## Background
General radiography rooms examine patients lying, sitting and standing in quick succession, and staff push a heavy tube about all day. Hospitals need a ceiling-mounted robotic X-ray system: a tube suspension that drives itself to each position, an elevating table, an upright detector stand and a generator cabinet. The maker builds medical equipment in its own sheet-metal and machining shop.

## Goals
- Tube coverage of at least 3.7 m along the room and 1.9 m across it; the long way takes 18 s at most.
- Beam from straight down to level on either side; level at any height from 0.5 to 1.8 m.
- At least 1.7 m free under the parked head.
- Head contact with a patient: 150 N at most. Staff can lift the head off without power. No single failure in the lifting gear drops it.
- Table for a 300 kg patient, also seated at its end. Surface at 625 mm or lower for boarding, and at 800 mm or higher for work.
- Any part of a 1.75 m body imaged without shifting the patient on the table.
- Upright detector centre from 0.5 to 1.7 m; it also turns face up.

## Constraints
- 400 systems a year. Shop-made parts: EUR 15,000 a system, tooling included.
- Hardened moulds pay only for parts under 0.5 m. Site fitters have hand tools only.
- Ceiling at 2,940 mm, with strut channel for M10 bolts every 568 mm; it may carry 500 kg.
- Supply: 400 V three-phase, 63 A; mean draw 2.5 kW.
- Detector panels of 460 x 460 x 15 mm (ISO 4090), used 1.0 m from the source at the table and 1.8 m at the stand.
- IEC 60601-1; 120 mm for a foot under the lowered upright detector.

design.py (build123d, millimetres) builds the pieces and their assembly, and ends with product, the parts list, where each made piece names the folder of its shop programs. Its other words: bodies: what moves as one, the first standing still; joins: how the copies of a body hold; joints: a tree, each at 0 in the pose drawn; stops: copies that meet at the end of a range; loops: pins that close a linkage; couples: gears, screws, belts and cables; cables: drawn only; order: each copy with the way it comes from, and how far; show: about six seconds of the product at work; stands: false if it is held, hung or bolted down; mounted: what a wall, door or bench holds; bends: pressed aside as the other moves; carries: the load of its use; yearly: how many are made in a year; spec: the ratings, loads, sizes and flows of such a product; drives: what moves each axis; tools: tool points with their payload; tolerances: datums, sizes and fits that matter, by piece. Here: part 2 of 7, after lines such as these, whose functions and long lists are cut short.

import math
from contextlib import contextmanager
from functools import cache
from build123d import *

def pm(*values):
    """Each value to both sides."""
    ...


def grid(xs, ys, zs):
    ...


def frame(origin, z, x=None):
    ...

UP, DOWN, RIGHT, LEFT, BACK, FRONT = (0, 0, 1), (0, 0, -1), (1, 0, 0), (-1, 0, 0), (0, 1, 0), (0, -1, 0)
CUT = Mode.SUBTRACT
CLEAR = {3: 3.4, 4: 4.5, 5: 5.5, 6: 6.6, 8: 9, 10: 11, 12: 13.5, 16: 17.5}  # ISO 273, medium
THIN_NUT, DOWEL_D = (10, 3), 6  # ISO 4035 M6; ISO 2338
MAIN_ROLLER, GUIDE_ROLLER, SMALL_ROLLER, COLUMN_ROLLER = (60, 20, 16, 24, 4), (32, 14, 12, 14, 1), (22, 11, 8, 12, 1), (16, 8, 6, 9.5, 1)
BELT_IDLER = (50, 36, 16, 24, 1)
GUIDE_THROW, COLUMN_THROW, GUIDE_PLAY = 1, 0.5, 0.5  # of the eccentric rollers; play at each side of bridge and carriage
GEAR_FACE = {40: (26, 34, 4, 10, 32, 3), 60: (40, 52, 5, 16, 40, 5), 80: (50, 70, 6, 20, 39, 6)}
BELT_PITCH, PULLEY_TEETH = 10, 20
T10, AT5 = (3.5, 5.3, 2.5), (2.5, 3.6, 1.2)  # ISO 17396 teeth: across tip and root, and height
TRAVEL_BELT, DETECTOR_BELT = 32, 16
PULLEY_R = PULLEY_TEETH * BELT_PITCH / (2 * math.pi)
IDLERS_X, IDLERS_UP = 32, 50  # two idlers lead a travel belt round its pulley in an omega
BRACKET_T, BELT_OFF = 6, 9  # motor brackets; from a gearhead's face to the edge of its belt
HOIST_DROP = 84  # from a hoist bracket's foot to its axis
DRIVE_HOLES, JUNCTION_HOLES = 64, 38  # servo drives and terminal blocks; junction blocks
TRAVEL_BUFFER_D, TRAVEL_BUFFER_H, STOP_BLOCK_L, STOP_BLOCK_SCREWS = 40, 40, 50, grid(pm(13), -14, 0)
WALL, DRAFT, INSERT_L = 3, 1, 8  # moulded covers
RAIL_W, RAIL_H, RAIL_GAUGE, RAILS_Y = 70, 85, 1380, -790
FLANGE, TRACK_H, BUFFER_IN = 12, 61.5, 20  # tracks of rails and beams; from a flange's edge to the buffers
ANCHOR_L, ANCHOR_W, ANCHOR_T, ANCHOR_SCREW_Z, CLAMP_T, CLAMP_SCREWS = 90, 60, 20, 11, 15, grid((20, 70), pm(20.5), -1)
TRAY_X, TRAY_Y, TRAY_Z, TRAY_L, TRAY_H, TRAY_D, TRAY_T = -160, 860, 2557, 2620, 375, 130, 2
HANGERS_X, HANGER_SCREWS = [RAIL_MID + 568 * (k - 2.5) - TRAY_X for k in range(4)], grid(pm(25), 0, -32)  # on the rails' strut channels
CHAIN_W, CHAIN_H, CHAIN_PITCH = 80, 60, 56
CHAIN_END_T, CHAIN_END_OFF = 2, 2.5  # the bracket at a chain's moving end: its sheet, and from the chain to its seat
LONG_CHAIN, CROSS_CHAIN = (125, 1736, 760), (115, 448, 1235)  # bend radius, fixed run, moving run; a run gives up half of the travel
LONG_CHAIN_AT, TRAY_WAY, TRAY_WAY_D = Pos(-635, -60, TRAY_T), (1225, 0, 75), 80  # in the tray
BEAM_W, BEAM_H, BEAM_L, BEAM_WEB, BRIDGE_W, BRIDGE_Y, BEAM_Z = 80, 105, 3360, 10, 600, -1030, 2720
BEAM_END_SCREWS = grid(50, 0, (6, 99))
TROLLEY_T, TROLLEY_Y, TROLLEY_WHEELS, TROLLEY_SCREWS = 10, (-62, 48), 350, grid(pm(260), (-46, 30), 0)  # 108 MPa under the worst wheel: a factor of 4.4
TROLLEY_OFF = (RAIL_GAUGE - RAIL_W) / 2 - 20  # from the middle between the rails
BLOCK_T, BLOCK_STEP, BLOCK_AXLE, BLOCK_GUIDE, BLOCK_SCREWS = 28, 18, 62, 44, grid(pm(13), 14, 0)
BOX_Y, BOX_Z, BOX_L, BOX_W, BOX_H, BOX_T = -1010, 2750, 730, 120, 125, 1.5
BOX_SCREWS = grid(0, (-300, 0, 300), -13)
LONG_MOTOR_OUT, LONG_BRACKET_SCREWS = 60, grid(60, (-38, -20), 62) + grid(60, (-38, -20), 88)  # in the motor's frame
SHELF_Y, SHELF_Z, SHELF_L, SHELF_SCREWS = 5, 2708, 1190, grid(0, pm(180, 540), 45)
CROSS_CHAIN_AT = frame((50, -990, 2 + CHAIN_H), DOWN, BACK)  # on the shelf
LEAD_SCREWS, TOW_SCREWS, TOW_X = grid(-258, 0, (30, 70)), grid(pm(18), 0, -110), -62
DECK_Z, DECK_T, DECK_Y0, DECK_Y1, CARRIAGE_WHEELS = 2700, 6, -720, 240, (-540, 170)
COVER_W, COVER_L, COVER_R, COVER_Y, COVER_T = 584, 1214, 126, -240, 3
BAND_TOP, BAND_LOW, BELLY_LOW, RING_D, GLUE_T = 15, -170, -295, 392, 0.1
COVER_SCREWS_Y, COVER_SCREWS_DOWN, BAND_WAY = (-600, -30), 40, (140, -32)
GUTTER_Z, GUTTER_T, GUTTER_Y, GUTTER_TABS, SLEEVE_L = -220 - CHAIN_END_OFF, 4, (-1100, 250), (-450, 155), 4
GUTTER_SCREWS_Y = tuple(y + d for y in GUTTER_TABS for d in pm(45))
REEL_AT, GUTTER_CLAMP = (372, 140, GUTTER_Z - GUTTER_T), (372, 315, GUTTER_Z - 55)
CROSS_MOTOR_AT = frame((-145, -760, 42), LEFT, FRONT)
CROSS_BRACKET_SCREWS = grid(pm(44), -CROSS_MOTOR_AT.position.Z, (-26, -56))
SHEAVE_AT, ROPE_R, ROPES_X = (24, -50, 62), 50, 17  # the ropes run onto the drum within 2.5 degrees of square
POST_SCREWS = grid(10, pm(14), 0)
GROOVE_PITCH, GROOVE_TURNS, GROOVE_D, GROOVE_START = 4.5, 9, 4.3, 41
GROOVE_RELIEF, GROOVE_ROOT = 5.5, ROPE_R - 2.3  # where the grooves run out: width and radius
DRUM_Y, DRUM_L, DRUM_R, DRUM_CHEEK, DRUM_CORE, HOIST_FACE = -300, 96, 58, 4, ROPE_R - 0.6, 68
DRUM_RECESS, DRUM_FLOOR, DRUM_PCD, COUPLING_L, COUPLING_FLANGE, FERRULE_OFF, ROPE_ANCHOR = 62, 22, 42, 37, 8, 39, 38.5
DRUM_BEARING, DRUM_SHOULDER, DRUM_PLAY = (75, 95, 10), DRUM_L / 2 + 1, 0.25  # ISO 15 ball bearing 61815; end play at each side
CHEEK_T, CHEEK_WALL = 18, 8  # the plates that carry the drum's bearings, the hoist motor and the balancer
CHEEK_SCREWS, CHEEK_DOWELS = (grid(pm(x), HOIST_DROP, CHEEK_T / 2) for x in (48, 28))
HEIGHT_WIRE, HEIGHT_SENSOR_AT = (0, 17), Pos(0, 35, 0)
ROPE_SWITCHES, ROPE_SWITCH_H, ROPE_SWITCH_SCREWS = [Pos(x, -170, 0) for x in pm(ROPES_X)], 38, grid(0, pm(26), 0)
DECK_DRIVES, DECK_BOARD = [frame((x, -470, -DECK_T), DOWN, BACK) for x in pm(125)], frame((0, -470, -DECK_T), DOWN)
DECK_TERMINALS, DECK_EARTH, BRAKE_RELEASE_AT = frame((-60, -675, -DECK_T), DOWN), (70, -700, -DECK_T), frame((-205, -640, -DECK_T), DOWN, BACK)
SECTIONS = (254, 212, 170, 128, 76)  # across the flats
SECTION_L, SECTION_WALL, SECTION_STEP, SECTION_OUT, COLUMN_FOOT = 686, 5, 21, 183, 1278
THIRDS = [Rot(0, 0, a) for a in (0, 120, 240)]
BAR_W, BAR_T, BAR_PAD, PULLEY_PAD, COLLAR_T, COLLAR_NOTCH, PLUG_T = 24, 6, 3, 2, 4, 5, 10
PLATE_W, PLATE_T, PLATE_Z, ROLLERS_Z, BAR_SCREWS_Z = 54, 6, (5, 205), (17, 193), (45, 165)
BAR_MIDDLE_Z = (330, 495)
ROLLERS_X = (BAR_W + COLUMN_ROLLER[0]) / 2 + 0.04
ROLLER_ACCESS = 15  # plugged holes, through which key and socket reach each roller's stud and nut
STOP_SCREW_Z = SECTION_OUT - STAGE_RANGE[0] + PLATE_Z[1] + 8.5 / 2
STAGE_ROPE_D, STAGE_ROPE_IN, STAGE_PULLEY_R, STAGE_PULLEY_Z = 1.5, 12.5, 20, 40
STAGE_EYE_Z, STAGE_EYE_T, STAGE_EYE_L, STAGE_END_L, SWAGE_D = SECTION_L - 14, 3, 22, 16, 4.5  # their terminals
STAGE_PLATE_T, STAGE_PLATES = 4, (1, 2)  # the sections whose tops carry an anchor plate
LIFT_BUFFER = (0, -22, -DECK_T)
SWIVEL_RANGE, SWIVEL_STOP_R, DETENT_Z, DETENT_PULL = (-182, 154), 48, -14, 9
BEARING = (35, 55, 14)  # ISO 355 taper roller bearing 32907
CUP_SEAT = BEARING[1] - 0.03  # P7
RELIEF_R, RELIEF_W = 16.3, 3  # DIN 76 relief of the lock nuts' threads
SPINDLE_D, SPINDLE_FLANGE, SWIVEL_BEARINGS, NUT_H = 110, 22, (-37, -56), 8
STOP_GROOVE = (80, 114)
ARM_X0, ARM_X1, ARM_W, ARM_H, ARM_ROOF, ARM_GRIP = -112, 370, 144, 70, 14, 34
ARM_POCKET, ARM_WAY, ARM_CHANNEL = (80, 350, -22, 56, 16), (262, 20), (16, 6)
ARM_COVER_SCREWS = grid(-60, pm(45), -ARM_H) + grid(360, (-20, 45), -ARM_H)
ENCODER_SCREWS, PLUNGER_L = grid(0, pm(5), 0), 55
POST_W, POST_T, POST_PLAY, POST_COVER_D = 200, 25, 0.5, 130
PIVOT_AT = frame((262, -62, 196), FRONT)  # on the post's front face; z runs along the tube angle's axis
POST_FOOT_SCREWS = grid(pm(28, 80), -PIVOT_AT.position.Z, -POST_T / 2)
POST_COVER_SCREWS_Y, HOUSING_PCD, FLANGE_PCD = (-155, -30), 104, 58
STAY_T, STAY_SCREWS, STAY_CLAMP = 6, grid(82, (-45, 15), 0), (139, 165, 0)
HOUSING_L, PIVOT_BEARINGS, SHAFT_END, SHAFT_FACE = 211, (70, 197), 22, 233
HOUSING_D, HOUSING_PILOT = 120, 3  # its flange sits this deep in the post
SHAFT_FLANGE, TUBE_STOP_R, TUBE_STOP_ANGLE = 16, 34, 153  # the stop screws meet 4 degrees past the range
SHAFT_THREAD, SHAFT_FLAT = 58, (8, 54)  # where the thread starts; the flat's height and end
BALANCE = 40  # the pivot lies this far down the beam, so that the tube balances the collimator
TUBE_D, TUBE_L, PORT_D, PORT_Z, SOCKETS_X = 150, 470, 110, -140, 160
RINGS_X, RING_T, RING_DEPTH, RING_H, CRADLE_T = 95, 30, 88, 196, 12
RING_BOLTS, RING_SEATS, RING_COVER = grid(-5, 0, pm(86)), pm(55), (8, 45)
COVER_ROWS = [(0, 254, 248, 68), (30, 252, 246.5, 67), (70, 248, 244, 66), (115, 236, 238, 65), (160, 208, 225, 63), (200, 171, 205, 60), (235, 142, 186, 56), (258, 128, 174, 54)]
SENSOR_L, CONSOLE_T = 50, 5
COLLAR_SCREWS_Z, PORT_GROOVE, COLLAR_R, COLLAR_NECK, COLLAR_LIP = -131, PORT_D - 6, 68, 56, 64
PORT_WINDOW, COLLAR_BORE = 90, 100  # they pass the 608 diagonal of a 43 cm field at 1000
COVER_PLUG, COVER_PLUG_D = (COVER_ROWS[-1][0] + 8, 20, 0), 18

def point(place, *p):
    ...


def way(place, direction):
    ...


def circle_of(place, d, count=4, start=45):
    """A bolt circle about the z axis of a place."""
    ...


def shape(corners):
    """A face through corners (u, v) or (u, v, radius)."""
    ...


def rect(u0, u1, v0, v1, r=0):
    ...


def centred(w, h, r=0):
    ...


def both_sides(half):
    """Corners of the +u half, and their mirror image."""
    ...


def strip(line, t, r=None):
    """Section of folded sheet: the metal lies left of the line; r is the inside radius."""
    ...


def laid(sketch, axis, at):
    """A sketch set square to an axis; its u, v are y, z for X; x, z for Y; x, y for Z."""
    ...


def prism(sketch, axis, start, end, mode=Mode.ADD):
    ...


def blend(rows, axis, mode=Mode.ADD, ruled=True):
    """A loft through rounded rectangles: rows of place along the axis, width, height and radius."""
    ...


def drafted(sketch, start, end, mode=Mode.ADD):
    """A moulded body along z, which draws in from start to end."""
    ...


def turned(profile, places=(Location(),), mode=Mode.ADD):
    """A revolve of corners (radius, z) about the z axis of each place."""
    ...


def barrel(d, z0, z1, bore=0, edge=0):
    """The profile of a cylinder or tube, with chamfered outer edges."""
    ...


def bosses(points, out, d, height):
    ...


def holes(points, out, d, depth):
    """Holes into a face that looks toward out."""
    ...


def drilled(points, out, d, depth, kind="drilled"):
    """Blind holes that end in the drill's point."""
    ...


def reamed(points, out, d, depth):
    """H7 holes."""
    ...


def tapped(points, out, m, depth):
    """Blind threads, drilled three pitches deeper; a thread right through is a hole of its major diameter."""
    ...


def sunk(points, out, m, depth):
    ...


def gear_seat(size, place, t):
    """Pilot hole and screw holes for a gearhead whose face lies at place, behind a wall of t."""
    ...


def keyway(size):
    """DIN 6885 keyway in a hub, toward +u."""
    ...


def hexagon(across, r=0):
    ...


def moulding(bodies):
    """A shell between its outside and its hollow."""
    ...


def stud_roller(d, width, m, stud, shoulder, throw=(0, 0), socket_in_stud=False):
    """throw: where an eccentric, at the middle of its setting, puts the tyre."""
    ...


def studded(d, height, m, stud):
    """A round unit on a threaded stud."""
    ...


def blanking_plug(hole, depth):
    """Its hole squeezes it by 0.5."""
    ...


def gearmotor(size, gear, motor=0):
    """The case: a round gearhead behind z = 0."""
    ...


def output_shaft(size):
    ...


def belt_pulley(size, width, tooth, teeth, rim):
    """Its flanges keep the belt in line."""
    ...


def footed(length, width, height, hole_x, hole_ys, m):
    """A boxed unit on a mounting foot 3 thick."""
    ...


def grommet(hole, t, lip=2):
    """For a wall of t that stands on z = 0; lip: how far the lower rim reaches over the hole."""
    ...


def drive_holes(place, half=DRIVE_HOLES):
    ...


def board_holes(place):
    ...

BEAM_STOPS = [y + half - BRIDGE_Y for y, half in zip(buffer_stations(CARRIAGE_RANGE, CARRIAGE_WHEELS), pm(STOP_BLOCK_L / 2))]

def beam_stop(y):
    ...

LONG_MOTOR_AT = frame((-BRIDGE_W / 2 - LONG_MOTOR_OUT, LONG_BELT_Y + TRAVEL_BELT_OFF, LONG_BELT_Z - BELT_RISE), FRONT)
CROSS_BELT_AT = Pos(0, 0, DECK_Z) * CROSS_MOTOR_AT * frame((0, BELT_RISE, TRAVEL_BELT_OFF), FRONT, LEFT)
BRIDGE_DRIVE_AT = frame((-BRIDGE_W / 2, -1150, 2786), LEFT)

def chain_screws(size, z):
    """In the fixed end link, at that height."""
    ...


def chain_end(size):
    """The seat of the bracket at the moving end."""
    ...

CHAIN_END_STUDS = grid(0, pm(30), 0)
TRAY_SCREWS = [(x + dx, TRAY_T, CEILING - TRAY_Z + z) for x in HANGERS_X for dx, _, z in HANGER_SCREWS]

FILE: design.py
def make_chain_tray():
    half, inset = TRAY_L / 2, 70
    with BuildPart() as tray:
        prism(strip([(-TRAY_D, 10), (-TRAY_D, 0), (TRAY_T, 0), (TRAY_T, 10)], TRAY_T, 3), "X", *pm(half - inset))
        prism(shape(both_sides([(half, 10, inset - 10), (half, TRAY_H, 90)])), "Y", 0, TRAY_T)
        prism(shape(both_sides([(half - inset, 10), (half - inset, 55, 40)])), "Y", -TRAY_D, TRAY_T - TRAY_D)
        holes([TRAY_WAY], FRONT, TRAY_WAY_D, TRAY_T)
        holes(TRAY_SCREWS, BACK, CLEAR[5], TRAY_T)
        holes([point(LONG_CHAIN_AT, *p) for p in chain_screws(LONG_CHAIN, 0)], UP, CLEAR[5], TRAY_T)
    return tray.part


def make_tray_grommet():
    return grommet(TRAY_WAY_D, TRAY_T)


def make_tray_hanger():
    with BuildPart() as hanger:
        prism(strip([(0, -48), (0, 0), (-60, 0)], BRACKET_T), "X", *pm(45))
        holes(HANGER_SCREWS, BACK, 5, BRACKET_T)
        holes([(0, -36, 0)], UP, CLEAR[10], BRACKET_T)
    return hanger.part


# ---- Bridge
def beam_section():
    """The outer face is at u = 0 and the underside at v = 0."""
    roof = FLANGE + TRACK_H
    groove = [(20, 0, 0.5), (20, 3, 0.5), (28, 3, 0.5), (28, 0, 0.5)]
    outer = shape([(0, BEAM_H, 2), (0, 0, 2), *groove, (BEAM_W, 0, 1), (BEAM_W, FLANGE, 1), (BEAM_WEB, FLANGE, 2), (BEAM_WEB, roof, 2), (BEAM_W, roof, 1), (BEAM_W, BEAM_H, 2)])
    return Face(outer.outer_wire(), [rect(8, BEAM_W - 8, roof + 6, BEAM_H - FLANGE, 2).outer_wire()])


BEAMS_AT = [Pos(0, BRIDGE_Y, BEAM_Z) * Rot(0, 0, a) * Pos(-BRIDGE_W / 2, 0, 0) for a in (0, 180)]
BOX_AT, SHELF_AT = Pos(-BRIDGE_W / 2, BOX_Y, BOX_Z), Pos(BRIDGE_W / 2, SHELF_Y, SHELF_Z)


def beam(place, *fixings):
    """fixings: thread, place and points of what is screwed to the outer face."""
    s = way(place, BACK)[1]
    with BuildPart() as part:
        prism(beam_section(), "Y", *pm(BEAM_L / 2))
        for end in (-1, 1):
            tapped([(x, end * BEAM_L / 2, z) for x, _, z in BEAM_END_SCREWS], (0, end, 0), 6, 16)
            holes([(BRIDGE_W / 2 + x, s * (RAILS_Y - BRIDGE_Y) + end * (TROLLEY_OFF - y), BEAM_H) for x, y, _ in TROLLEY_SCREWS if x < 0], UP, 8, FLANGE)
        sunk([point(beam_stop(s * at), x, y, -FLANGE) for at in BEAM_STOPS for x, y, _ in STOP_BLOCK_SCREWS], DOWN, 8, FLANGE)
        for m, at, points in fixings:
            holes([point(place.inverse() * at, *p) for p in points], LEFT, m, BEAM_WEB)
    return part.part


def make_left_beam():
    return beam(BEAMS_AT[0], (4, BOX_AT, BOX_SCREWS), (6, LONG_MOTOR_AT, LONG_BRACKET_SCREWS), (4, BRIDGE_DRIVE_AT, drive_holes(Location())))


def make_right_beam():
    return beam(BEAMS_AT[1], (5, SHELF_AT, SHELF_SCREWS))


TOW_AT = Pos(TOW_X, 6, TRAY_Z + TRAY_T + 2 * LONG_CHAIN[0] + CHAIN_H + CHAIN_END_OFF + 5 - BEAM_Z)  # on the far tie
BRIDGE_TIE_SCREWS = [(s * (BRIDGE_W / 2 - x), 0, z) for s in (-1, 1) for x, _, z in BEAM_END_SCREWS]


def make_bridge_tie():
    with BuildPart() as tie:
        prism(rect(*pm(BRIDGE_W / 2), -3, BEAM_H + 3, 3), "Y", 0, 6)
        holes(BRIDGE_TIE_SCREWS, FRONT, CLEAR[6], 6)
        holes([(CROSS_BELT_AT.position.X, 0, CROSS_BELT_AT.position.Z - ANCHOR_SCREW_Z - BEAM_Z)], FRONT, CLEAR[8], 6)
        holes(LEAD_SCREWS, FRONT, 5, 6)
        holes([point(TOW_AT, *p) for p in TOW_SCREWS], BACK, 5, 6)
    return tie.part


def make_chain_lead():
    """Keeps the long drag chain's upper run in line."""
    reach = TRAY_Y + LONG_CHAIN_AT.position.Y - CHAIN_W / 2 - BRIDGE_Y - BEAM_L / 2 - 7
    with BuildPart() as lead:
        prism(strip([(-290, reach), (-290, 0), (-240, 0)], 4), "Z", 16, 86)
        prism(shape([(25, 86), (25, 150, 10), (reach, 150, 10), (reach, -80, 25), (reach - 50, -80, 25), (reach - 50, 86)]), "X", -290, -286)
        holes(LEAD_SCREWS, FRONT, CLEAR[5], 4)
        holes([(-290, reach - 25, -55)], LEFT, 14, 4)
    return lead.part


def make_towing_arm():
    """Draws the long drag chain's moving end along with the bridge"""
    origin = Pos(0, BRIDGE_Y + BEAM_L / 2, BEAM_Z) * TOW_AT
    fixings = [point(origin.inverse() * Pos(TRAY_X, TRAY_Y, TRAY_Z) * LONG_CHAIN_AT * chain_end(LONG_CHAIN), *p) for p in CHAIN_END_STUDS]
    with BuildPart() as arm:
        prism(strip([(fixings[0][1] + 12, 0), (0, 0), (0, -135)], 5), "X", *pm(30))
        holes(TOW_SCREWS, FRONT, CLEAR[5], 5)
        holes(fixings, DOWN, CLEAR[5], 5)
    return arm.part


def make_wheel_block():
    """The main roller stands out from either face; the guide roller stands on the step."""
    with BuildPart() as block:
        prism(shape([(-24, 0, 1), (62, 0, 1), (62, BLOCK_STEP, 1), (22, BLOCK_STEP, 5.5), (22, 82, 8), (-24, 82, 8)]), "Y", 0, BLOCK_T)
        holes([(0, 0, BLOCK_AXLE)], FRONT, 16, BLOCK_T)
        holes([(BLOCK_GUIDE, BLOCK_T / 2, 0)], DOWN, 12, BLOCK_STEP)
        tapped(BLOCK_SCREWS, DOWN, 8, 18)
    return block.part


TROLLEY_BLOCKS = [Pos(x, GUIDE_PLAY - 4, TROLLEY_T) * Rot(0, 0, 180 * (x > 0)) * Pos(0, -BLOCK_T / 2, 0) for x in pm(TROLLEY_WHEELS)]  # guide rollers inboard, clear of the ties


def make_trolley_plate():
    with BuildPart() as plate:
        prism(rect(*pm(TROLLEY_WHEELS + 30), *TROLLEY_Y, 6), "Z", 0, TROLLEY_T)
        holes(TROLLEY_SCREWS, DOWN, CLEAR[8], TROLLEY_T)
        holes([point(place, *p) for place in TROLLEY_BLOCKS for p in BLOCK_SCREWS], UP, CLEAR[8], TROLLEY_T)
    return plate.part


def make_travel_motor():
    """The belt puts 860 N on its shaft at rest and 1200 N at the peak."""
    return gearmotor(60, 75, 110)


def make_travel_motor_shaft():
    return output_shaft(60)


def make_belt_pulley():
    return belt_pulley(60, TRAVEL_BELT, T10, PULLEY_TEETH, PULLEY_R - 1.05)


def make_belt_idler():
    with BuildPart() as idler:
        add(stud_roller(*BELT_IDLER))
        turned(barrel(32, 0, BELT_IDLER[4]))  # the collar that its nut draws onto the bracket
    return idler.part


IDLERS = grid(pm(IDLERS_X), IDLERS_UP, BRACKET_T)


def make_long_drive_bracket():
    with BuildPart() as bracket:
        prism(strip([(-36, 0), (LONG_MOTOR_OUT, 0), (LONG_MOTOR_OUT, 100)], BRACKET_T, 8), "Y", -50, 16)
        prism(shape([(-36, 0), (42, 0), (42, 24, 3), (52, 24, 3), (52, IDLERS_UP + 20, 10), (-52, IDLERS_UP + 20, 10), (-52, 28, 6), (-36, 16)]), "Z", 0, BRACKET_T)
        gear_seat(60, Location(), BRACKET_T)
        holes(IDLERS, UP, CLEAR[16], BRACKET_T)
        holes(LONG_BRACKET_SCREWS, RIGHT, CLEAR[6], BRACKET_T)
    return bracket.part


def make_cross_drive_bracket():
    foot = -CROSS_MOTOR_AT.position.Z
    with BuildPart() as bracket:
        prism(strip([(IDLERS_UP + 20, BRACKET_T), (foot, BRACKET_T), (foot, -70)], BRACKET_T), "X", *pm(54))
        gear_seat(60, Location(), BRACKET_T)
        holes(IDLERS, UP, CLEAR[16], BRACKET_T)
        holes(CROSS_BRACKET_SCREWS, FRONT, CLEAR[6], BRACKET_T)
    return bracket.part


def make_drive_box():
    half, t = BOX_L / 2, BOX_T
    with BuildPart() as box:
        prism(strip([(-BOX_W, BOX_H), (-BOX_W, 0), (-t, 0), (-t, -24)], t), "Y", *pm(half - 3 * t))
        prism(strip([(-half, BOX_H), (-half, 0), (half, 0), (half, BOX_H)], t), "X", 3 * t - BOX_W, -3 * t)
        prism(rect(*pm(half), 4 * t, BOX_H), "X", -BOX_W, t - BOX_W)
        holes(BOX_SCREWS, RIGHT, CLEAR[4], t)
    return box.part


def make_chain_shelf():
    with BuildPart() as shelf:
        prism(strip([(0, 62), (0, 0), (98, 0), (98, 20)], 2), "Y", *pm(SHELF_L / 2))
        holes(SHELF_SCREWS, LEFT, CLEAR[5], 2)
        holes([point(CROSS_CHAIN_AT, *p) for p in chain_screws(CROSS_CHAIN, CHAIN_H)], UP, CLEAR[5], 2)
    return shelf.part


# ---- Carriage
BAND_SIDE = Pos(COVER_W / 2, 0, BAND_TOP)  # on the band's right face, at its top edge
BAND_SIDES = [(BAND_SIDE, 1), (Rot(0, 0, 180) * BAND_SIDE, -1)]
DECK_BLOCKS = [Pos(s * (BRIDGE_W / 2 - BEAM_W - 2 - GUIDE_PLAY), y, 0) * Rot(0, 0, s * 90) for s in (-1, 1) for y in CARRIAGE_WHEELS]


def ports(across, z):
    """Screw ports in the three flats of a column section that carry no guides."""
    return [point(third, x, across / 2 - 8, z) for third in THIRDS for x in pm(round(across / 6))]


def hoist_face(s):
    """The hoist motor's face (s = 1) and the balancer's; y is up."""
    return frame((s * HOIST_FACE, DRUM_Y, -DECK_T - HOIST_DROP), (-s, 0, 0), (0, -s, 0))


def make_deck():
    edge = [(COVER_W / 2 - COVER_T, z) for z in (-55, 0)]
    with BuildPart() as deck:
        prism(strip(both_sides(edge), DECK_T, 8), "Y", DECK_Y0, DECK_Y1)
        prism(rect(-225, 225, DECK_Y0 - 98, DECK_Y0 + 20, 12), "Z", -DECK_T, 0)
        prism([centred(2 * ROPES_X + 18, 12, 5), rect(*pm(DRUM_L / 2 - 2), DRUM_Y + 15, DRUM_Y + 75, 8), rect(-160, 160, -635, -580, 15)], "Z", -DECK_T, 0, CUT)
        holes([point(place, *p) for place in DECK_BLOCKS for p in BLOCK_SCREWS], UP, CLEAR[8], DECK_T)
        holes([point(Pos(*SHEAVE_AT[:2]), *p) for p in POST_SCREWS], UP, CLEAR[8], DECK_T)
        holes([point(hoist_face(s), *p) for s in (-1, 1) for p in CHEEK_SCREWS], DOWN, CLEAR[8], DECK_T)
        reamed([point(hoist_face(s), *p) for s in (-1, 1) for p in CHEEK_DOWELS], DOWN, DOWEL_D, DECK_T)
        holes([(*HEIGHT_WIRE, 0)], UP, 9, DECK_T)
        holes(drive_holes(HEIGHT_SENSOR_AT, JUNCTION_HOLES), UP, 4, DECK_T)
        holes(ports(SECTIONS[0], 0), UP, CLEAR[6], DECK_T)
        holes([stage_anchor(1, 0)], UP, 3, DECK_T)
        holes([point(CROSS_MOTOR_AT, *p) for p in CROSS_BRACKET_SCREWS], UP, 6, DECK_T)
        holes([LIFT_BUFFER], DOWN, 8, DECK_T)
        holes([point(place, *p) for place in ROPE_SWITCHES for p in ROPE_SWITCH_SCREWS], UP, 4, DECK_T)
        holes([DECK_EARTH], DOWN, 6, DECK_T)
        holes([p for place in DECK_DRIVES + [DECK_TERMINALS, BRAKE_RELEASE_AT] for p in drive_holes(place)], DOWN, 4, DECK_T)
        holes(board_holes(DECK_BOARD), DOWN, 3, DECK_T)
        for side, s in BAND_SIDES:
            holes([point(side, 0, s * y, -COVER_SCREWS_DOWN) for y in COVER_SCREWS_Y + GUTTER_SCREWS_Y * (s > 0)], way(side, RIGHT), 5, 12)
    return deck.part


def make_cover_band():
    with BuildPart() as band:
        prism(strip(both_sides([(-0.2, COVER_L / 2), (-COVER_W / 2, COVER_L / 2), (-COVER_W / 2, -COVER_L / 2)]), COVER_T, COVER_R - COVER_T), "Z", BAND_LOW, BAND_TOP)
        for side, s in BAND_SIDES:
            holes([point(side, 1, s * (y - COVER_Y), -COVER_SCREWS_DOWN) for y in COVER_SCREWS_Y], way(side, RIGHT), 6.5, 6)
        # Open slots for the gutter's sleeves and the trunk let the cover slide down the column for service
        prism([Pos(y - COVER_Y, BAND_TOP) * centred(14, 2 * COVER_SCREWS_DOWN + 16, 6) for y in GUTTER_SCREWS_Y], "X", 0, COVER_W, CUT)
        prism(Pos(BAND_WAY) * rect(-12, 12, -12, 70, 10), "Y", 0, COVER_L, CUT)
    return band.part


@cache
def belly_body(wall):
    """A dome from the band's lower edge down to the ring round the column."""
    w, length, r = COVER_W - 1, COVER_L - 1, COVER_R - 0.5
    rim = rect(*pm(w / 2), COVER_Y - length / 2, COVER_Y + length / 2, r).outer_wire()
    meridian = [(0, BAND_LOW), (0.035, BAND_LOW - 60), (0.4, BAND_LOW - 82), (0.98, BELLY_LOW + 30), (1, BELLY_LOW)]  # share of the way in, height
    count, steps = 64, 14
    outer = [rim.position_at(k / count) for k in range(count)]
    inner = [Vector(p.X / w, (p.Y - COVER_Y / 2) / length * 1.4).normalized() * (RING_D / 2) for p in outer]

    def skin(k, t):
        share, z = (sum(math.comb(4, i) * t ** i * (1 - t) ** (4 - i) * c[n] for i, c in enumerate(meridian)) for n in (0, 1))
        return outer[k % count] * (1 - share) + inner[k % count] * share + Vector(0, 0, z)

    def inside(k, t):
        normal = (skin(k, t + 0.01) - skin(k, t - 0.01)).cross(skin(k - 1, t) - skin(k + 1, t))
        toward = Vector(normal.X, normal.Y) if t in (0, 1) else normal
        return skin(k, t) + toward * (wall / toward.dot(normal.normalized()))

    return Solid.make_loft([Wire([Edge.make_spline([inside(k, n / steps) for k in range(count)], periodic=True, parameters=list(range(count + 1)))]) for n in range(steps + 1)])


def make_cover_belly():
    outer, inner = (belly_body(wall).faces() for wall in (0, COVER_T))
    rims = [Face(a.outer_wire(), [b.outer_wire()]) for a, b in zip(*(faces.filter_by(GeomType.PLANE).sort_by(Axis.Z) for faces in (outer, inner)))]
    with BuildPart() as belly:
        add(Solid(Shell([*outer.filter_by(GeomType.BSPLINE), *inner.filter_by(GeomType.BSPLINE), *rims])).fix())
    return belly.part


def make_cover_ring():
    with BuildPart() as ring:
        turned(barrel(RING_D, -3, 0))
        prism(hexagon(SECTIONS[0] + 8, 12), "Z", -3, 0, CUT)
    return ring.part


def make_chain_gutter():
    """Carries the cross drag chain's lower run, the hose's clamp and the hose reel."""
    web = COVER_W / 2 - COVER_T + SLEEVE_L
    chain = Pos(0, 0, -DECK_Z) * SHELF_AT * CROSS_CHAIN_AT
    with BuildPart() as gutter:
        prism(strip([(web, GUTTER_Z + 50), (web, GUTTER_Z - GUTTER_T), (404, GUTTER_Z - GUTTER_T)], GUTTER_T, 6), "Y", *GUTTER_Y)
        prism([rect(y - 70, y + 70, GUTTER_Z + 20, -5, 8) for y in GUTTER_TABS], "X", web, web + GUTTER_T)
        holes(grid(web, GUTTER_SCREWS_Y, BAND_TOP - COVER_SCREWS_DOWN), LEFT, CLEAR[5], GUTTER_T)
        holes([point(chain * chain_end(CROSS_CHAIN), *p) for p in CHAIN_END_STUDS], UP, CLEAR[5], GUTTER_T)
        prism(strip([(GUTTER_CLAMP[1], GUTTER_CLAMP[2] - 18), (GUTTER_CLAMP[1], GUTTER_Z), (GUTTER_Y[1], GUTTER_Z)], GUTTER_T, 6), "X", 330, 404)
        holes([GUTTER_CLAMP], BACK, CLEAR[8], GUTTER_T)
        sunk([(*REEL_AT[:2], GUTTER_Z)], UP, 5, GUTTER_T)
    return gutter.part


def make_gutter_sleeve():
    with BuildPart() as sleeve:
        turned(barrel(10, 0, SLEEVE_L, 5.3))
    return sleeve.part


def make_hose_reel():
    with BuildPart() as reel:
        turned([(0, -25), (52, -25, 8), (52, 25, 8), (0, 25)], [frame((0, 0, 60), FRONT)])
        turned(barrel(24, 0, 12))
        holes([(0, 0, 0)], DOWN, 5, 14)
        for s in (-1, 1):
            holes([(0, 25 * s, 60)], (0, s, 0), 16, 6)
    return reel.part


def make_sheave_post():
    with BuildPart() as post:
        prism(rect(0, 20, -25, 25), "Z", 0, SHEAVE_AT[2] + 20)
        holes([(0, 0, SHEAVE_AT[2])], LEFT, 16, 20)
        tapped(POST_SCREWS, DOWN, 8, 16)
    return post.part


def make_rope_sheave():
    grooves = [c for x in pm(ROPES_X) for z in [SHEAVE_AT[0] + x] for c in ((ROPE_R + 3, z - 2.5), (ROPE_R - 2.2, z - 2.5, 2), (ROPE_R - 2.2, z + 2.5, 2), (ROPE_R + 3, z + 2.5))]
    with BuildPart() as sheave:
        turned([(0, -18), (8, -18), (8, 0), (16, 0), (16, 1), (ROPE_R + 3, 1), *grooves, (ROPE_R + 3, 2 * SHEAVE_AT[0] - 1), (0, 2 * SHEAVE_AT[0] - 1)])
    return sheave.part


def drum_journal():
    """From the drum's end to the rim of its cheek; the journal is k5."""
    seat, end, half = DRUM_BEARING[0] / 2 + 0.005, DRUM_SHOULDER + DRUM_BEARING[2], DRUM_L / 2
    return [(seat - 0.5, end), (seat, end - 0.5), (seat, DRUM_SHOULDER), (40, DRUM_SHOULDER), (40, half), (DRUM_R - 1, half), (DRUM_R, half - 1), (DRUM_R, half - DRUM_CHEEK)]


def drum_recess():
    r, end = DRUM_RECESS / 2, drum_journal()[0][1]
    return [(r + 0.5, end), (r, end - 0.5), (r, DRUM_FLOOR), (GEAR_FACE[80][3] / 2 + 1, DRUM_FLOOR)]


FREEWHEEL_SCREWS, COUPLING_SCREWS = (circle_of(Location(), DRUM_PCD, start=start) for start in (45, 0))


def make_rope_drum():
    """It runs in two bearings of its own; motor and balancer turn it through the couplings in its ends."""
    inside, root = DRUM_L / 2 - DRUM_CHEEK, GROOVE_ROOT
    half = drum_recess()[::-1] + drum_journal() + [(root, inside), (root, inside - GROOVE_RELIEF), (DRUM_CORE, inside - GROOVE_RELIEF), (DRUM_CORE, GROOVE_RELIEF / 2), (root, GROOVE_RELIEF / 2)]
    with BuildPart() as one_turn:
        with BuildLine():
            Helix(GROOVE_PITCH, GROOVE_PITCH, ROPE_R)
        with BuildSketch(Plane.XZ), Locations((ROPE_R, 0)):
            Circle(GROOVE_D / 2)
        sweep(is_frenet=True)
    with BuildPart() as drum:
        turned(half + [(r, -z) for r, z in reversed(half)])
        for s, groove in ((-1, one_turn.part), (1, one_turn.part.mirror(Plane.XY))):
            for k in range(GROOVE_TURNS):
                add(Pos(0, 0, s * (GROOVE_START - k * GROOVE_PITCH)) * groove, mode=CUT)
        sunk([(x, y, DRUM_FLOOR) for x, y, _ in FREEWHEEL_SCREWS], UP, 6, 2 * DRUM_FLOOR)
        tapped([(x, y, DRUM_FLOOR) for x, y, _ in COUPLING_SCREWS], UP, 6, 14)
        drilled(grid(-FERRULE_OFF, 38, pm(ROPE_ANCHOR)), BACK, 9.5, 50)  # seats of the ropes' swaged ferrules
        holes(grid(-FERRULE_OFF, -38, pm(ROPE_ANCHOR)), FRONT, 4.5, 36)
    return drum.part


def drum_hub():
    """Its flange stands on z = 0. Hubs and sliding disc are drawn as one"""
    turned(barrel(DRUM_RECESS - 0.06, 0, COUPLING_FLANGE, GEAR_FACE[80][3], 0.5))
    turned(barrel(DRUM_RECESS - 4, COUPLING_FLANGE, COUPLING_L, GEAR_FACE[80][3]))
    prism(keyway(80), "Z", 0, COUPLING_L, CUT)


def make_drum_coupling():
    with BuildPart() as coupling:
        drum_hub()
        holes(COUPLING_SCREWS, DOWN, CLEAR[6], COUPLING_L)
        holes([(x, y, COUPLING_L) for x, y, _ in COUPLING_SCREWS], UP, 11, COUPLING_L - COUPLING_FLANGE)
    return coupling.part


def make_hoist_freewheel():
    """Through it the motor lifts, holds and pays out, but cannot push down.

    The head sinks by the 100 N that the balancer leaves, rests on a patient with no more, and is lifted off by hand with the brake shut.
    """
    with BuildPart() as freewheel:
        drum_hub()
        holes(FREEWHEEL_SCREWS, DOWN, 6, 14)
    return freewheel.part


def make_drum_bearing_inner():
    """With its balls, drawn as a band"""
    bore, outside, width = DRUM_BEARING
    with BuildPart() as ring:
        turned(barrel(bore + 7, 0, width, bore))
        turned(barrel(outside - 4, 2.5, width - 2.5, bore))
    return ring.part


def make_drum_bearing_outer():
    _, outside, width = DRUM_BEARING
    with BuildPart() as ring:
        turned(barrel(outside, 0, width, outside - 7, 0.5))
        turned(barrel(outside - 3.96, 2.48, width - 2.48), mode=CUT)
    return ring.part

def make_hoist_cheek():
    """The motor's or the balancer's face lies on z = 0."""
    with BuildPart() as cheek:
        prism(shape(both_sides([(DRUM_R, -DRUM_R, 40), (DRUM_R, HOIST_DROP, 1)])), "Z", 0, CHEEK_T)
        holes([(0, 0, CHEEK_T)], UP, DRUM_BEARING[1], CHEEK_T - HOIST_FACE + DRUM_SHOULDER + DRUM_BEARING[2] + DRUM_PLAY)  # H7
        holes([(0, 0, CHEEK_T)], UP, DRUM_BEARING[1] - 6, CHEEK_T - CHEEK_WALL)
        gear_seat(80, Location(), CHEEK_WALL)
        tapped(CHEEK_SCREWS, BACK, 8, 21)
        reamed(CHEEK_DOWELS, BACK, DOWEL_D, 13)
    return cheek.part


def make_height_sensor():
    """Its wire measures the column itself: when the head lags the motor by 3 mm it has met something, and all drives stop."""
    return footed(56, 50, 56, JUNCTION_HOLES, 0, 4)


def make_wire_eye():
    return studded(7, 12, 4, 8)


def make_brake_release():
    """After a stop or without mains, a held grip switch opens both travel brakes from its battery."""
    return footed(110, 60, 45, DRIVE_HOLES, 0, 4)


def make_rope_switch():
    """A taut rope holds its roller down; a slack or broken one lets it rise, and the hoist stops."""
    with BuildPart() as switch:
        prism(centred(16, 64, 3), "Z", 0, 3)
        prism(centred(16, 36, 2), "Z", 3, 22)
        turned(barrel(7, 22, ROPE_SWITCH_H))
        turned(barrel(12, -8, 8), [frame((0, 0, ROPE_SWITCH_H), RIGHT)])
        holes(ROPE_SWITCH_SCREWS, DOWN, CLEAR[4], 3)
    return switch.part


def make_hoist_motor():
    return gearmotor(80, 85, 125)


def make_hoist_motor_shaft():
    return output_shaft(80)


def make_balancer():
    with BuildPart() as case:
        add(gearmotor(80, 30))
        turned([(0, -190), (75, -190, 10), (75, -28, 10), (0, -28)])
    return case.part


def make_balancer_shaft():
    return output_shaft(80)


def make_rope_end():
    return studded(9, 28, 6, PLUG_T)


# ---- Column
def bar_seat(n):
    """From the axis to the pads that carry the guide bars of section n; the top section has none."""
    return SECTIONS[0] / 2 - n * SECTION_STEP + BAR_PAD * bool(n)


def section_length(n):
    return SECTION_L - STAGE_PLATE_T * (n in STAGE_PLATES) if n else DECK_Z - DECK_T - COLUMN_FOOT - 4 * SECTION_OUT


def stage_anchor(n, z):
    """On the strand that rises plumb from the pulley of section n."""
    return STAGE_PULLEY_R, SECTIONS[n] / 2 - SECTION_WALL - STAGE_ROPE_IN, z


def stage_eye(n):
    """Where the rope of the next larger section is screwed to section n."""
    return 0, SECTIONS[n] / 2, STAGE_EYE_Z


def make_stage_pulley():
    r = STAGE_PULLEY_R
    rim = [(radius, STAGE_ROPE_IN + z) for z, radius in both_sides([(-2, r + 2), (-1, r + 2), (-1, r - 0.8)])]
    with BuildPart() as pulley:
        turned([(0, -SECTION_WALL), (3, -SECTION_WALL), (3, PULLEY_PAD), (5.5, PULLEY_PAD), (5.5, 8), (11, 8), (11, rim[0][1]), *rim, (0, rim[-1][1])])
    return pulley.part


def make_stage_rope_end():
    return studded(SWAGE_D, STAGE_END_L, 3, STAGE_PLATE_T)


def make_stage_rope_eye():
    """It lies on z = 0, and its rope leaves toward +y."""
    with BuildPart() as eye:
        turned(barrel(11, 0, STAGE_EYE_T, 5.3))
        prism(rect(*pm(SWAGE_D / 2), 4, 8), "Z", 0, STAGE_EYE_T)
        prism(rect(*pm(SWAGE_D / 2), 0, SWAGE_D, 2), "Y", 7, STAGE_EYE_L)
    return eye.part


def anchor_plate(n):
    """Reaches from the top of section n over the next one, and holds that one's rope clear of its wall."""
    flat, half, (x, y, _) = SECTIONS[n] / 2, ports(SECTIONS[n], 0)[1][0] + 10, stage_anchor(n + 1, 0)
    with BuildPart() as plate:
        prism(shape([(half, flat, 3), (-half, flat, 3), (-half, flat - 18, 3), (x - 8, y - 6, 3), (half, y - 6, 3)]), "Z", 0, STAGE_PLATE_T)
        sunk(ports(SECTIONS[n], STAGE_PLATE_T)[:2], UP, 5, STAGE_PLATE_T)
        holes([stage_anchor(n, 0)], DOWN, 7, STAGE_PLATE_T)
        holes([(x, y, 0)], DOWN, 3, STAGE_PLATE_T)
    return plate.part


def make_anchor_plate_2():
    return anchor_plate(1)


def make_anchor_plate_3():
    return anchor_plate(2)


def thrice(corners):
    return [(*point(third, *c[:2], 0)[:2], *c[2:]) for third in THIRDS for c in corners]


def ribbed_hexagon(across, r, guide_flat=(), free_flat=()):
    """A hexagon with further corners on its guide flats (drawn on -v) and its free flats (drawn on +v)."""
    half, flat = across / 2 * math.tan(math.pi / 6), across / 2
    free = [(*point(Rot(0, 0, -120), *c[:2], 0)[:2], *c[2:]) for c in free_flat]
    return shape(thrice([(-half, -flat, r), *guide_flat, (half, -flat, r), *free]))


def column_profile(n):
    across, seat = SECTIONS[n], bar_seat(n)
    pad = both_sides([(-11.5, -across / 2, 0.5), (-11, -seat, 0.5)]) if n else ()
    if n == len(SECTIONS) - 1:
        return Face(ribbed_hexagon(across, 6, pad).outer_wire(), [hexagon(44, 8).outer_wire()])
    wall, port = across / 2 - SECTION_WALL, round(across / 6)
    ribs = both_sides([(port + u, wall - v, 2) for u, v in ((7, 0), (6, 9), (-6, 9), (-7, 0))] + [(7, wall, 0.5), (6, wall - PULLEY_PAD, 0.5)])
    return Face(ribbed_hexagon(across, 8, pad).outer_wire(), [ribbed_hexagon(2 * wall, 3, free_flat=ribs).outer_wire()])


def column_section(n):
    across, last = SECTIONS[n], n == len(SECTIONS) - 1
    length = section_length(n)
    with BuildPart() as section:
        prism(column_profile(n), "Z", 0, length)
        if n > 1:
            holes([stage_eye(n)], BACK, 5, 20 if last else SECTION_WALL + PULLEY_PAD)
        if n in STAGE_PLATES:
            tapped(ports(across, length)[:2], UP, 5, 10)
        if n and not last:
            holes([(0, across / 2, STAGE_PULLEY_Z)], BACK, 6, SECTION_WALL + PULLEY_PAD)
        for third in THIRDS:
            out = way(third, FRONT)
            low, high = ([point(third, 0, -bar_seat(n), z) for z in zs] for zs in (BAR_SCREWS_Z, (*BAR_MIDDLE_Z, STOP_SCREW_Z)))
            if n == 0:
                sunk(low, out, 5, SECTION_WALL + 1)
            elif last:
                holes(low + high, out, 5, 25)
            else:
                holes(low, out, CLEAR[5], SECTION_WALL + BAR_PAD)
                holes(high, out, 5, SECTION_WALL + BAR_PAD)
            if not last:
                holes([point(third, *p) for p in grid(pm(ROLLERS_X), -across / 2, ROLLERS_Z)], out, ROLLER_ACCESS, SECTION_WALL)
                reamed([point(third, 0, -bar_seat(n), z) for z in ROLLERS_Z], out, DOWEL_D, SECTION_WALL + BAR_PAD)
        if n == 0 or last:
            tapped(ports(across, length), UP, 6, 17)
        if last:
            tapped(ports(across, 0), DOWN, 6, 15)
        else:
            tapped(ports(across, 0)[::2], DOWN, 5, 10)
    return section.part


def make_column_section_1():
    return column_section(0)


def make_column_section_2():
    return column_section(1)


def make_column_section_3():
    return column_section(2)


def make_column_section_4():
    return column_section(3)


def make_column_section_5():
    return column_section(4)


def collar(n):
    flat, bar, corner = SECTIONS[n + 1] / 2 + 1.5, bar_seat(n + 1) + BAR_T + 1.5, SECTIONS[n] / math.sqrt(3)
    with BuildPart() as ring:
        prism(hexagon(SECTIONS[n] + 2, 9), "Z", -COLLAR_T, 0)
        prism(ribbed_hexagon(2 * flat, 6, [(-15, -flat), (-15, -bar, 1), (15, -bar, 1), (15, -flat)]), "Z", -COLLAR_T, 0, CUT)
        prism([rect(corner - 3, corner + 5, *pm(COLLAR_NOTCH / 2)).rotate(Axis.Z, a) for a in range(0, 360, 60)], "Z", -COLLAR_T, 0, CUT)
        sunk(ports(SECTIONS[n], -COLLAR_T)[::2], DOWN, 5, COLLAR_T)
    return ring.part


def make_collar_1():
    return collar(0)


def make_collar_2():
    return collar(1)


def make_collar_3():
    return collar(2)


def make_collar_4():
    return collar(3)


def make_guide_bar():
    with BuildPart() as bar:
        prism(rect(*pm(BAR_W / 2), -BAR_T, 0), "Z", 2, SECTION_L - 12)
        sunk(grid(0, -BAR_T, BAR_SCREWS_Z + BAR_MIDDLE_Z), FRONT, 5, BAR_T)
        holes([(0, -BAR_T, STOP_SCREW_Z)], FRONT, CLEAR[5], BAR_T)
    return bar.part


def make_roller_plate():
    """Two dowels pass the head's moment on to the section: 1400 N each with a push on the handles, 55 MPa on the wall."""
    with BuildPart() as plate:
        prism(rect(*pm(PLATE_W / 2), *PLATE_Z, 3), "Y", 0, PLATE_T)
        holes(grid(0, 0, BAR_SCREWS_Z), FRONT, 5, PLATE_T)
        holes(grid(pm(ROLLERS_X), 0, ROLLERS_Z), FRONT, 6.1, PLATE_T)
        reamed(grid(0, 0, ROLLERS_Z), FRONT, DOWEL_D, PLATE_T)
    return plate.part


def make_column_roller():
    """With the column run out, each is turned to its bar from outside and locked: that takes up the twist and size of the extrusions, and later their wear."""
    return stud_roller(*COLUMN_ROLLER, (0, COLUMN_THROW), socket_in_stud=True)


def make_column_plug():
    """A cup over a roller's nut, flush with the wall; its hole squeezes it by 0.4."""
    with BuildPart() as cup:
        turned(barrel(ROLLER_ACCESS + 0.4, 0.5 - SECTION_WALL, 0, edge=0.4))
        holes([(0, 0, -SECTION_WALL)], DOWN, 12, SECTION_WALL - 1.2)
    return cup.part


def make_rope_plate():
    with BuildPart() as plate:
        prism(hexagon(SECTIONS[-1] + 4, 6), "Z", 0, PLUG_T)
        holes(ports(SECTIONS[-1], 0), DOWN, CLEAR[6], PLUG_T)
        holes(grid(pm(ROPES_X), 0, 0), DOWN, 6, PLUG_T)
        holes([(*HEIGHT_WIRE, 0)], DOWN, 4, PLUG_T)
    return plate.part


# ---- Swivel, arm and tube pivot
def swivel_stop(angle, z):
    return point(Rot(0, 0, angle), SWIVEL_STOP_R, 0, z)


SPINDLE_STOP, ARM_STOP = swivel_stop(SWIVEL_RANGE[1] + 12, -SPINDLE_FLANGE), swivel_stop(0, -SPINDLE_FLANGE - 7.5)


def spindle_profile():
    r, seat, low = SPINDLE_D / 2, BEARING[0] / 2, SWIVEL_BEARINGS[1]
    return [(0, 0), (r - 1, 0), (r, -1), (r, 1 - SPINDLE_FLANGE), (r - 1, -SPINDLE_FLANGE), (21, -SPINDLE_FLANGE), (21, -23), (seat, -23),
            (seat, low + RELIEF_W), (RELIEF_R, low + RELIEF_W), (RELIEF_R, low), (seat, low), (seat, low - 8), (seat - 1, low - 9), (0, low - 9)]


def make_spindle():
    r, low = SPINDLE_D / 2, SWIVEL_BEARINGS[1]
    with BuildPart() as spindle:
        turned(spindle_profile())
        holes([(0, 0, low - 9)], DOWN, 21, 16)
        sunk(ports(SECTIONS[-1], -SPINDLE_FLANGE), DOWN, 6, SPINDLE_FLANGE)
        tapped([SPINDLE_STOP], DOWN, 6, 12)
        for out in (RIGHT, BACK, LEFT, FRONT):
            drilled([(r * out[0], r * out[1], DETENT_Z)], out, 8.1, 10)
    return spindle.part


def make_bearing_cone():
    with BuildPart() as cone:
        turned([(BEARING[0] / 2, 0), (21, 0), (21, 2), (24, 2), (24, BEARING[2] - 2), (21, BEARING[2] - 2), (21, BEARING[2]), (BEARING[0] / 2, BEARING[2])])
    return cone.part


def make_bearing_cup():
    with BuildPart() as cup:
        turned(barrel(BEARING[1], 0, BEARING[2], 45, 0.5))
        turned(barrel(48.04, 1.98, BEARING[2] - 1.98), mode=CUT)
    return cup.part


def make_lock_nut():
    with BuildPart() as nut:
        turned([(BEARING[0] / 2, 0), (21, 0), (26, 2), (26, NUT_H), (BEARING[0] / 2, NUT_H)])
        prism([rect(24, 27, -2.5, 2.5).rotate(Axis.Z, a) for a in range(0, 360, 90)], "Z", 0, NUT_H, CUT)
    return nut.part


def arm_outline(less=0):
    w = ARM_W / 2 - less
    return shape([(ARM_X0 + less, -w, 55 - less), (ARM_X1 - less, -w, 12 - less), (ARM_X1 - less, w, 12 - less), (ARM_X0 + less, w, 55 - less)])


# The swivel's bore, from above and from below: diameter and depth of each step
ARM_BORE_TOP = [(STOP_GROOVE[1], SPINDLE_FLANGE + 1), (CUP_SEAT, -SWIVEL_BEARINGS[0]), (49, -SWIVEL_BEARINGS[1] - BEARING[2] + 1)]
ARM_BORE_LOW = [(64, ARM_H + SWIVEL_BEARINGS[1]), (CUP_SEAT, ARM_H + SWIVEL_BEARINGS[1] + BEARING[2])]


def make_arm():
    foot = [point(PIVOT_AT, *p)[:2] + [-ARM_H] for p in POST_FOOT_SCREWS]
    with BuildPart() as arm:
        prism(arm_outline(), "Z", -ARM_H, 0)
        prism(rect(*ARM_POCKET), "Z", -ARM_H, -ARM_ROOF, CUT)
        for z, out, steps in ((0, UP, ARM_BORE_TOP), (-ARM_H, DOWN, ARM_BORE_LOW)):
            for d, depth in steps:
                holes([(0, 0, z)], out, d, depth)
        turned(barrel(STOP_GROOVE[1], ARM_STOP[2], 0, STOP_GROOVE[0]), mode=CUT)
        tapped([ARM_STOP], UP, 6, 12)
        holes([(ARM_X0, 0, DETENT_Z)], LEFT, 16, -ARM_X0 - 54)
        holes(foot, DOWN, CLEAR[8], ARM_H)
        holes(foot, DOWN, 15, ARM_H - ARM_GRIP)
        prism(rect(0, ARM_POCKET[0] + 20, *pm(ARM_CHANNEL[0] / 2)), "Z", -ARM_H, ARM_CHANNEL[1] - ARM_H, CUT)  # for the encoder's lead
        tapped(ARM_COVER_SCREWS, DOWN, 4, 8)
        holes([(*ARM_WAY, 0)], UP, 9, ARM_ROOF)  # cable way
    return arm.part


def make_arm_cover():
    with BuildPart() as cover:
        prism(arm_outline(2), "Z", -3, 0)
        holes([(x, y, 0) for x, y, _ in ARM_COVER_SCREWS], UP, CLEAR[4], 3)
        sunk([(x, y, -3) for x, y, _ in ENCODER_SCREWS], DOWN, 3, 3)
    return cover.part


def make_swivel_encoder():
    with BuildPart() as encoder:
        turned(barrel(18, 0, 17, edge=0.5))
        holes(ENCODER_SCREWS, DOWN, 3, 7)
    return encoder.part


def make_encoder_magnet():
    with BuildPart() as magnet:
        turned(barrel(6, 0, 3))
    return magnet.part


PLUNGER_AT = frame((ARM_X0, 0, DETENT_Z), LEFT)


def make_index_plunger():
    with BuildPart() as sleeve:
        turned(barrel(16, -PLUNGER_L, 0))
        prism(hexagon(19), "Z", 0, 20)
        holes([(0, 0, 20)], UP, 8.04, PLUNGER_L + 20)
        holes([(0, 0, 16)], UP, 12, DETENT_PULL + 4)
    return sleeve.part


def make_index_pin():
    tip = PLUNGER_AT.position.X + SPINDLE_D / 2 - DETENT_PULL + 1
    with BuildPart() as pin:
        turned([(0, tip), (3, tip), (3.99, tip + 1), (3.99, 12 - DETENT_PULL), (5.9, 12 - DETENT_PULL), (5.9, 16 - DETENT_PULL), (3.99, 16 - DETENT_PULL),
                (3.99, 20), (6, 20), (6, 60), (14, 64, 2), (14, 80, 5), (0, 80)])
    return pin.part


def post_outline(more=0, lower=0):
    half, foot = POST_W / 2 + more, -PIVOT_AT.position.Z - lower
    return shape(both_sides([(half, foot), (half, half, half)]))


HOUSING_SCREWS = circle_of(Pos(0, 0, -HOUSING_PILOT), HOUSING_PCD, start=0)


def make_pivot_post():
    with BuildPart() as post:
        prism(post_outline(), "Z", -POST_T, 0)
        holes([(0, 0, 0)], UP, HOUSING_D + 0.1, HOUSING_PILOT)
        gear_seat(80, Pos(0, 0, -POST_T), POST_T - HOUSING_PILOT)
        holes(HOUSING_SCREWS, UP, CLEAR[6], POST_T - HOUSING_PILOT)
        tapped(POST_FOOT_SCREWS, FRONT, 8, 18)
        tapped(STAY_SCREWS, UP, 6, 12)
        for s in (-1, 1):
            tapped(grid(s * POST_W / 2, POST_COVER_SCREWS_Y, -POST_T / 2), (s, 0, 0), 4, 8)
    return post.part


def make_hose_stay():
    """Takes the hose's pull off the tube's plugs."""
    x, y, _ = STAY_CLAMP
    with BuildPart() as stay:
        prism(shape([(64, -62, 8), (112, -62, 8), (x + 18, y + 18, 12), (x - 22, y + 18, 12), (64, 30, 30)]), "Z", 0, STAY_T)
        holes(STAY_SCREWS, DOWN, CLEAR[6], STAY_T)
        holes([STAY_CLAMP], DOWN, CLEAR[8], STAY_T)
    return stay.part


def post_cover_bodies():
    with BuildPart() as outside:
        drafted(post_outline(POST_PLAY + WALL), 0, -POST_COVER_D)
        fillet(outside.edges().group_by(Axis.Z)[0].sort_by(Axis.Y)[1:], 12)
    with BuildPart() as hollow:
        drafted(post_outline(POST_PLAY, 5), 0, WALL - POST_COVER_D)
        fillet(hollow.edges().group_by(Axis.Z)[0].sort_by(Axis.Y)[1:], 12 - WALL)
    return outside.part, hollow.part


def make_post_cover():
    with BuildPart() as cover:
        moulding(post_cover_bodies())
        for s in (-1, 1):
            holes(grid(s * (POST_W / 2 + 4), POST_COVER_SCREWS_Y, -POST_T / 2), (s, 0, 0), CLEAR[4], 6)
        holes([(POST_W / 2 + 4, -110, -70)], RIGHT, 26, 6)  # cable way
    return cover.part


def housing_profile():
    (rear, front), seat, rim, foot = PIVOT_BEARINGS, CUP_SEAT / 2, HOUSING_D / 2, -HOUSING_PILOT
    return [(32, foot), (rim - 0.5, foot), (rim, foot + 0.5), (rim, 26), (40, 70), (40, HOUSING_L - 1), (39, HOUSING_L), (seat + 0.5, HOUSING_L), (seat, HOUSING_L - 0.5), (seat, front),
            (24.5, front), (24.5, rear + BEARING[2]), (seat, rear + BEARING[2]), (seat, rear + 0.5), (seat + 0.5, rear), (32, rear)]


HOUSING_STOPS = [point(Rot(0, 0, a), TUBE_STOP_R, 0, HOUSING_L) for a in pm(TUBE_STOP_ANGLE)]
SHAFT_STOP = (TUBE_STOP_R, 0, SHAFT_FACE)


def make_pivot_housing():
    with BuildPart() as housing:
        turned(housing_profile())
        tapped(HOUSING_SCREWS, DOWN, 6, 17)
        tapped(HOUSING_STOPS, UP, 5, 14)
    return housing.part


def shaft_profile():
    rear, seat = PIVOT_BEARINGS[0], BEARING[0] / 2
    return [(0, SHAFT_END), (9, SHAFT_END), (9.99, SHAFT_END + 1), (9.99, SHAFT_THREAD), (seat - 1, SHAFT_THREAD), (seat, SHAFT_THREAD + 1),
            (seat, rear), (RELIEF_R, rear), (RELIEF_R, rear + RELIEF_W), (seat, rear + RELIEF_W),
            (seat, HOUSING_L), (21, HOUSING_L), (21, SHAFT_FACE - SHAFT_FLANGE), (40, SHAFT_FACE - SHAFT_FLANGE), (40, SHAFT_FACE - 1), (39, SHAFT_FACE), (0, SHAFT_FACE)]


def make_pivot_shaft():
    with BuildPart() as shaft:
        turned(shaft_profile())
        prism(rect(SHAFT_FLAT[0], 11, -10, 10), "Z", SHAFT_END, SHAFT_FLAT[1], CUT)
        holes(circle_of(Pos(0, 0, SHAFT_FACE), FLANGE_PCD), UP, 6, SHAFT_FLANGE)
        holes([SHAFT_STOP], UP, 5, SHAFT_FLANGE)
    return shaft.part


def make_pivot_coupling():
    """It cannot slip, so the motor's brake and encoder always have the head. Hubs and sliding disc are drawn as one"""
    with BuildPart() as coupling:
        turned(barrel(46, -21.5, 53.5, 20, 1))
        prism(keyway(80), "Z", -22, 15, CUT)
        prism(rect(8.02, 12, -8, 8), "Z", SHAFT_END, 53.5)
    return coupling.part


def make_tube_motor():
    return gearmotor(80, 95)


def make_tube_motor_shaft():
    return output_shaft(80)


# ---- Head
def ring_half():
    prism(shape([(0.5, -RING_H / 2, 1), (RING_DEPTH, -RING_H / 2, 6), (RING_DEPTH, RING_H / 2, 6), (0.5, RING_H / 2, 1)]), "X", *pm(RING_T / 2))
    holes([(RING_T / 2, 0, 0)], RIGHT, TUBE_D, RING_T)
    for s in (-1, 1):
        tapped([(*RING_COVER, s * RING_H / 2)], (0, 0, s), 4, 8)


def make_tube_saddle():
    with BuildPart() as saddle:
        ring_half()
        tapped([(x, 0.5, z) for x, _, z in RING_BOLTS], FRONT, 6, 17)
        tapped(grid(0, RING_DEPTH, RING_SEATS), BACK, 8, 16)
    return saddle.part


def make_tube_cap():
    with BuildPart() as cap:
        ring_half()
        holes([(x, RING_DEPTH, z) for x, _, z in RING_BOLTS], BACK, CLEAR[6], RING_DEPTH)
        holes([(x, RING_DEPTH, z) for x, _, z in RING_BOLTS], BACK, 11, RING_DEPTH - 25)
        tapped(grid(0, RING_DEPTH, RING_SEATS), BACK, 8, 16)
    return cap.part


CRADLE_SCREWS, FLANGE_SCREWS = grid(pm(RINGS_X), RING_SEATS, 0), circle_of(Pos(0, -BALANCE, 0), FLANGE_PCD)


def make_cradle_plate():
    with BuildPart() as plate:
        prism(centred(2 * RINGS_X + RING_T, 160, 10), "Z", 0, CRADLE_T)
        holes(CRADLE_SCREWS, DOWN, CLEAR[8], CRADLE_T)
        sunk(circle_of(Pos(0, -BALANCE, CRADLE_T), FLANGE_PCD), UP, 6, CRADLE_T)
    return plate.part


def make_tube_assembly():
    with BuildPart() as tube:
        turned([(r, x, *round_) for x, r, *round_ in both_sides([(TUBE_L / 2, 0), (TUBE_L / 2, 54, 16), (150, 54), (130, TUBE_D / 2)])], [frame((0, 0, 0), RIGHT)])
        turned(barrel(PORT_D, PORT_Z, 0, edge=1))
        turned(barrel(PORT_D + 1, COLLAR_SCREWS_Z - 2.5, COLLAR_SCREWS_Z + 3.5, PORT_GROOVE), mode=CUT)  # the collimator's screws hang in it
        holes([(0, 0, PORT_Z)], DOWN, PORT_WINDOW, 4)
        prism(centred(80, 80, 6), "Z", 60, 117)  # fan
        turned(barrel(76, 95, 117, 32), mode=CUT)
        bosses(grid(pm(SOCKETS_X), 0, 30), UP, 46, 64)  # IEC 60526 high-voltage sockets
        holes(grid(pm(SOCKETS_X), 0, 94), UP, 36, 20)
    return tube.part


def tube_cover_bodies():
    x, w, h, r = COVER_ROWS[-1]
    seat, y = RING_H / 2, RING_COVER[1]
    with BuildPart() as outside:
        blend(COVER_ROWS, "X", ruled=False)
        blend([(x, w, h, r), (x + 5, w - 6, h - 6, r - 3), (x + 8, w - 18, h - 18, r - 9)], "X")
    with BuildPart() as hollow:
        blend([(x, w - 2 * WALL, h - 2 * WALL, r - WALL) for x, w, h, r in COVER_ROWS], "X", ruled=False)
        blend([(x, w - 7, h - 7, r - 3.5), (x + 5, w - 20, h - 20, r - 10)], "X")
        for s in (-1, 1):  # ribbed lugs that reach the tube's rings
            lug = lambda g: shape([(u, s * v) for u, v in ((y - 9 - g, seat - g), (y + 9 + g, seat - g), (y + 9 + g, seat + 30), (y + 7 - g, seat + 30), (y + 7 - g, seat + 2 + g), (y - 9 - g, seat + 2 + g))])
            loft([laid(lug(grow), "X", at) for at, grow in ((RINGS_X + 2, -0.15), (215, 1))], ruled=True, mode=CUT)
    return outside.part, hollow.part


def make_tube_cover():
    """One half; the other is the same piece, turned about the beam."""
    top, lug = 130, (RINGS_X + RING_COVER[0], RING_COVER[1])
    with BuildPart() as cover:
        moulding(tube_cover_bodies())
        for s in (-1, 1):
            holes([(*lug, s * top)], (0, 0, s), 10, top - RING_H / 2 - 2)
            holes([(*lug, s * top)], (0, 0, s), CLEAR[4], top - RING_H / 2 + 1)
            holes([(0, s * top, -BALANCE)], (0, s, 0), 86, 22)
            holes([(0, s * top, 72)], (0, s, 0), 26, 25)  # cable way
        holes([(0, 0, -top)], DOWN, PORT_D + 30, 20)
        holes([(SOCKETS_X, 0, top)], UP, 56, 40)
        holes([COVER_PLUG], RIGHT, COVER_PLUG_D, WALL)
        for s, xs in ((1, (7, 19, 31)), (-1, (80, 92, 104))):  # the fan draws air in below and blows it out on top
            holes(grid(xs, pm(6, 18, 30), s * top), (0, 0, s), 7.5, 20)
    return cover.part


def make_cover_plug():
    return blanking_plug(COVER_PLUG_D, 6)


def make_force_sensor():
    with BuildPart() as sensor:
        turned(barrel(76, -SENSOR_L, 0, edge=1))
        holes(circle_of(Location(), FLANGE_PCD), UP, 6, 16)
        holes(circle_of(Pos(0, 0, -SENSOR_L), FLANGE_PCD), DOWN, 6, 16)
    return sensor.part
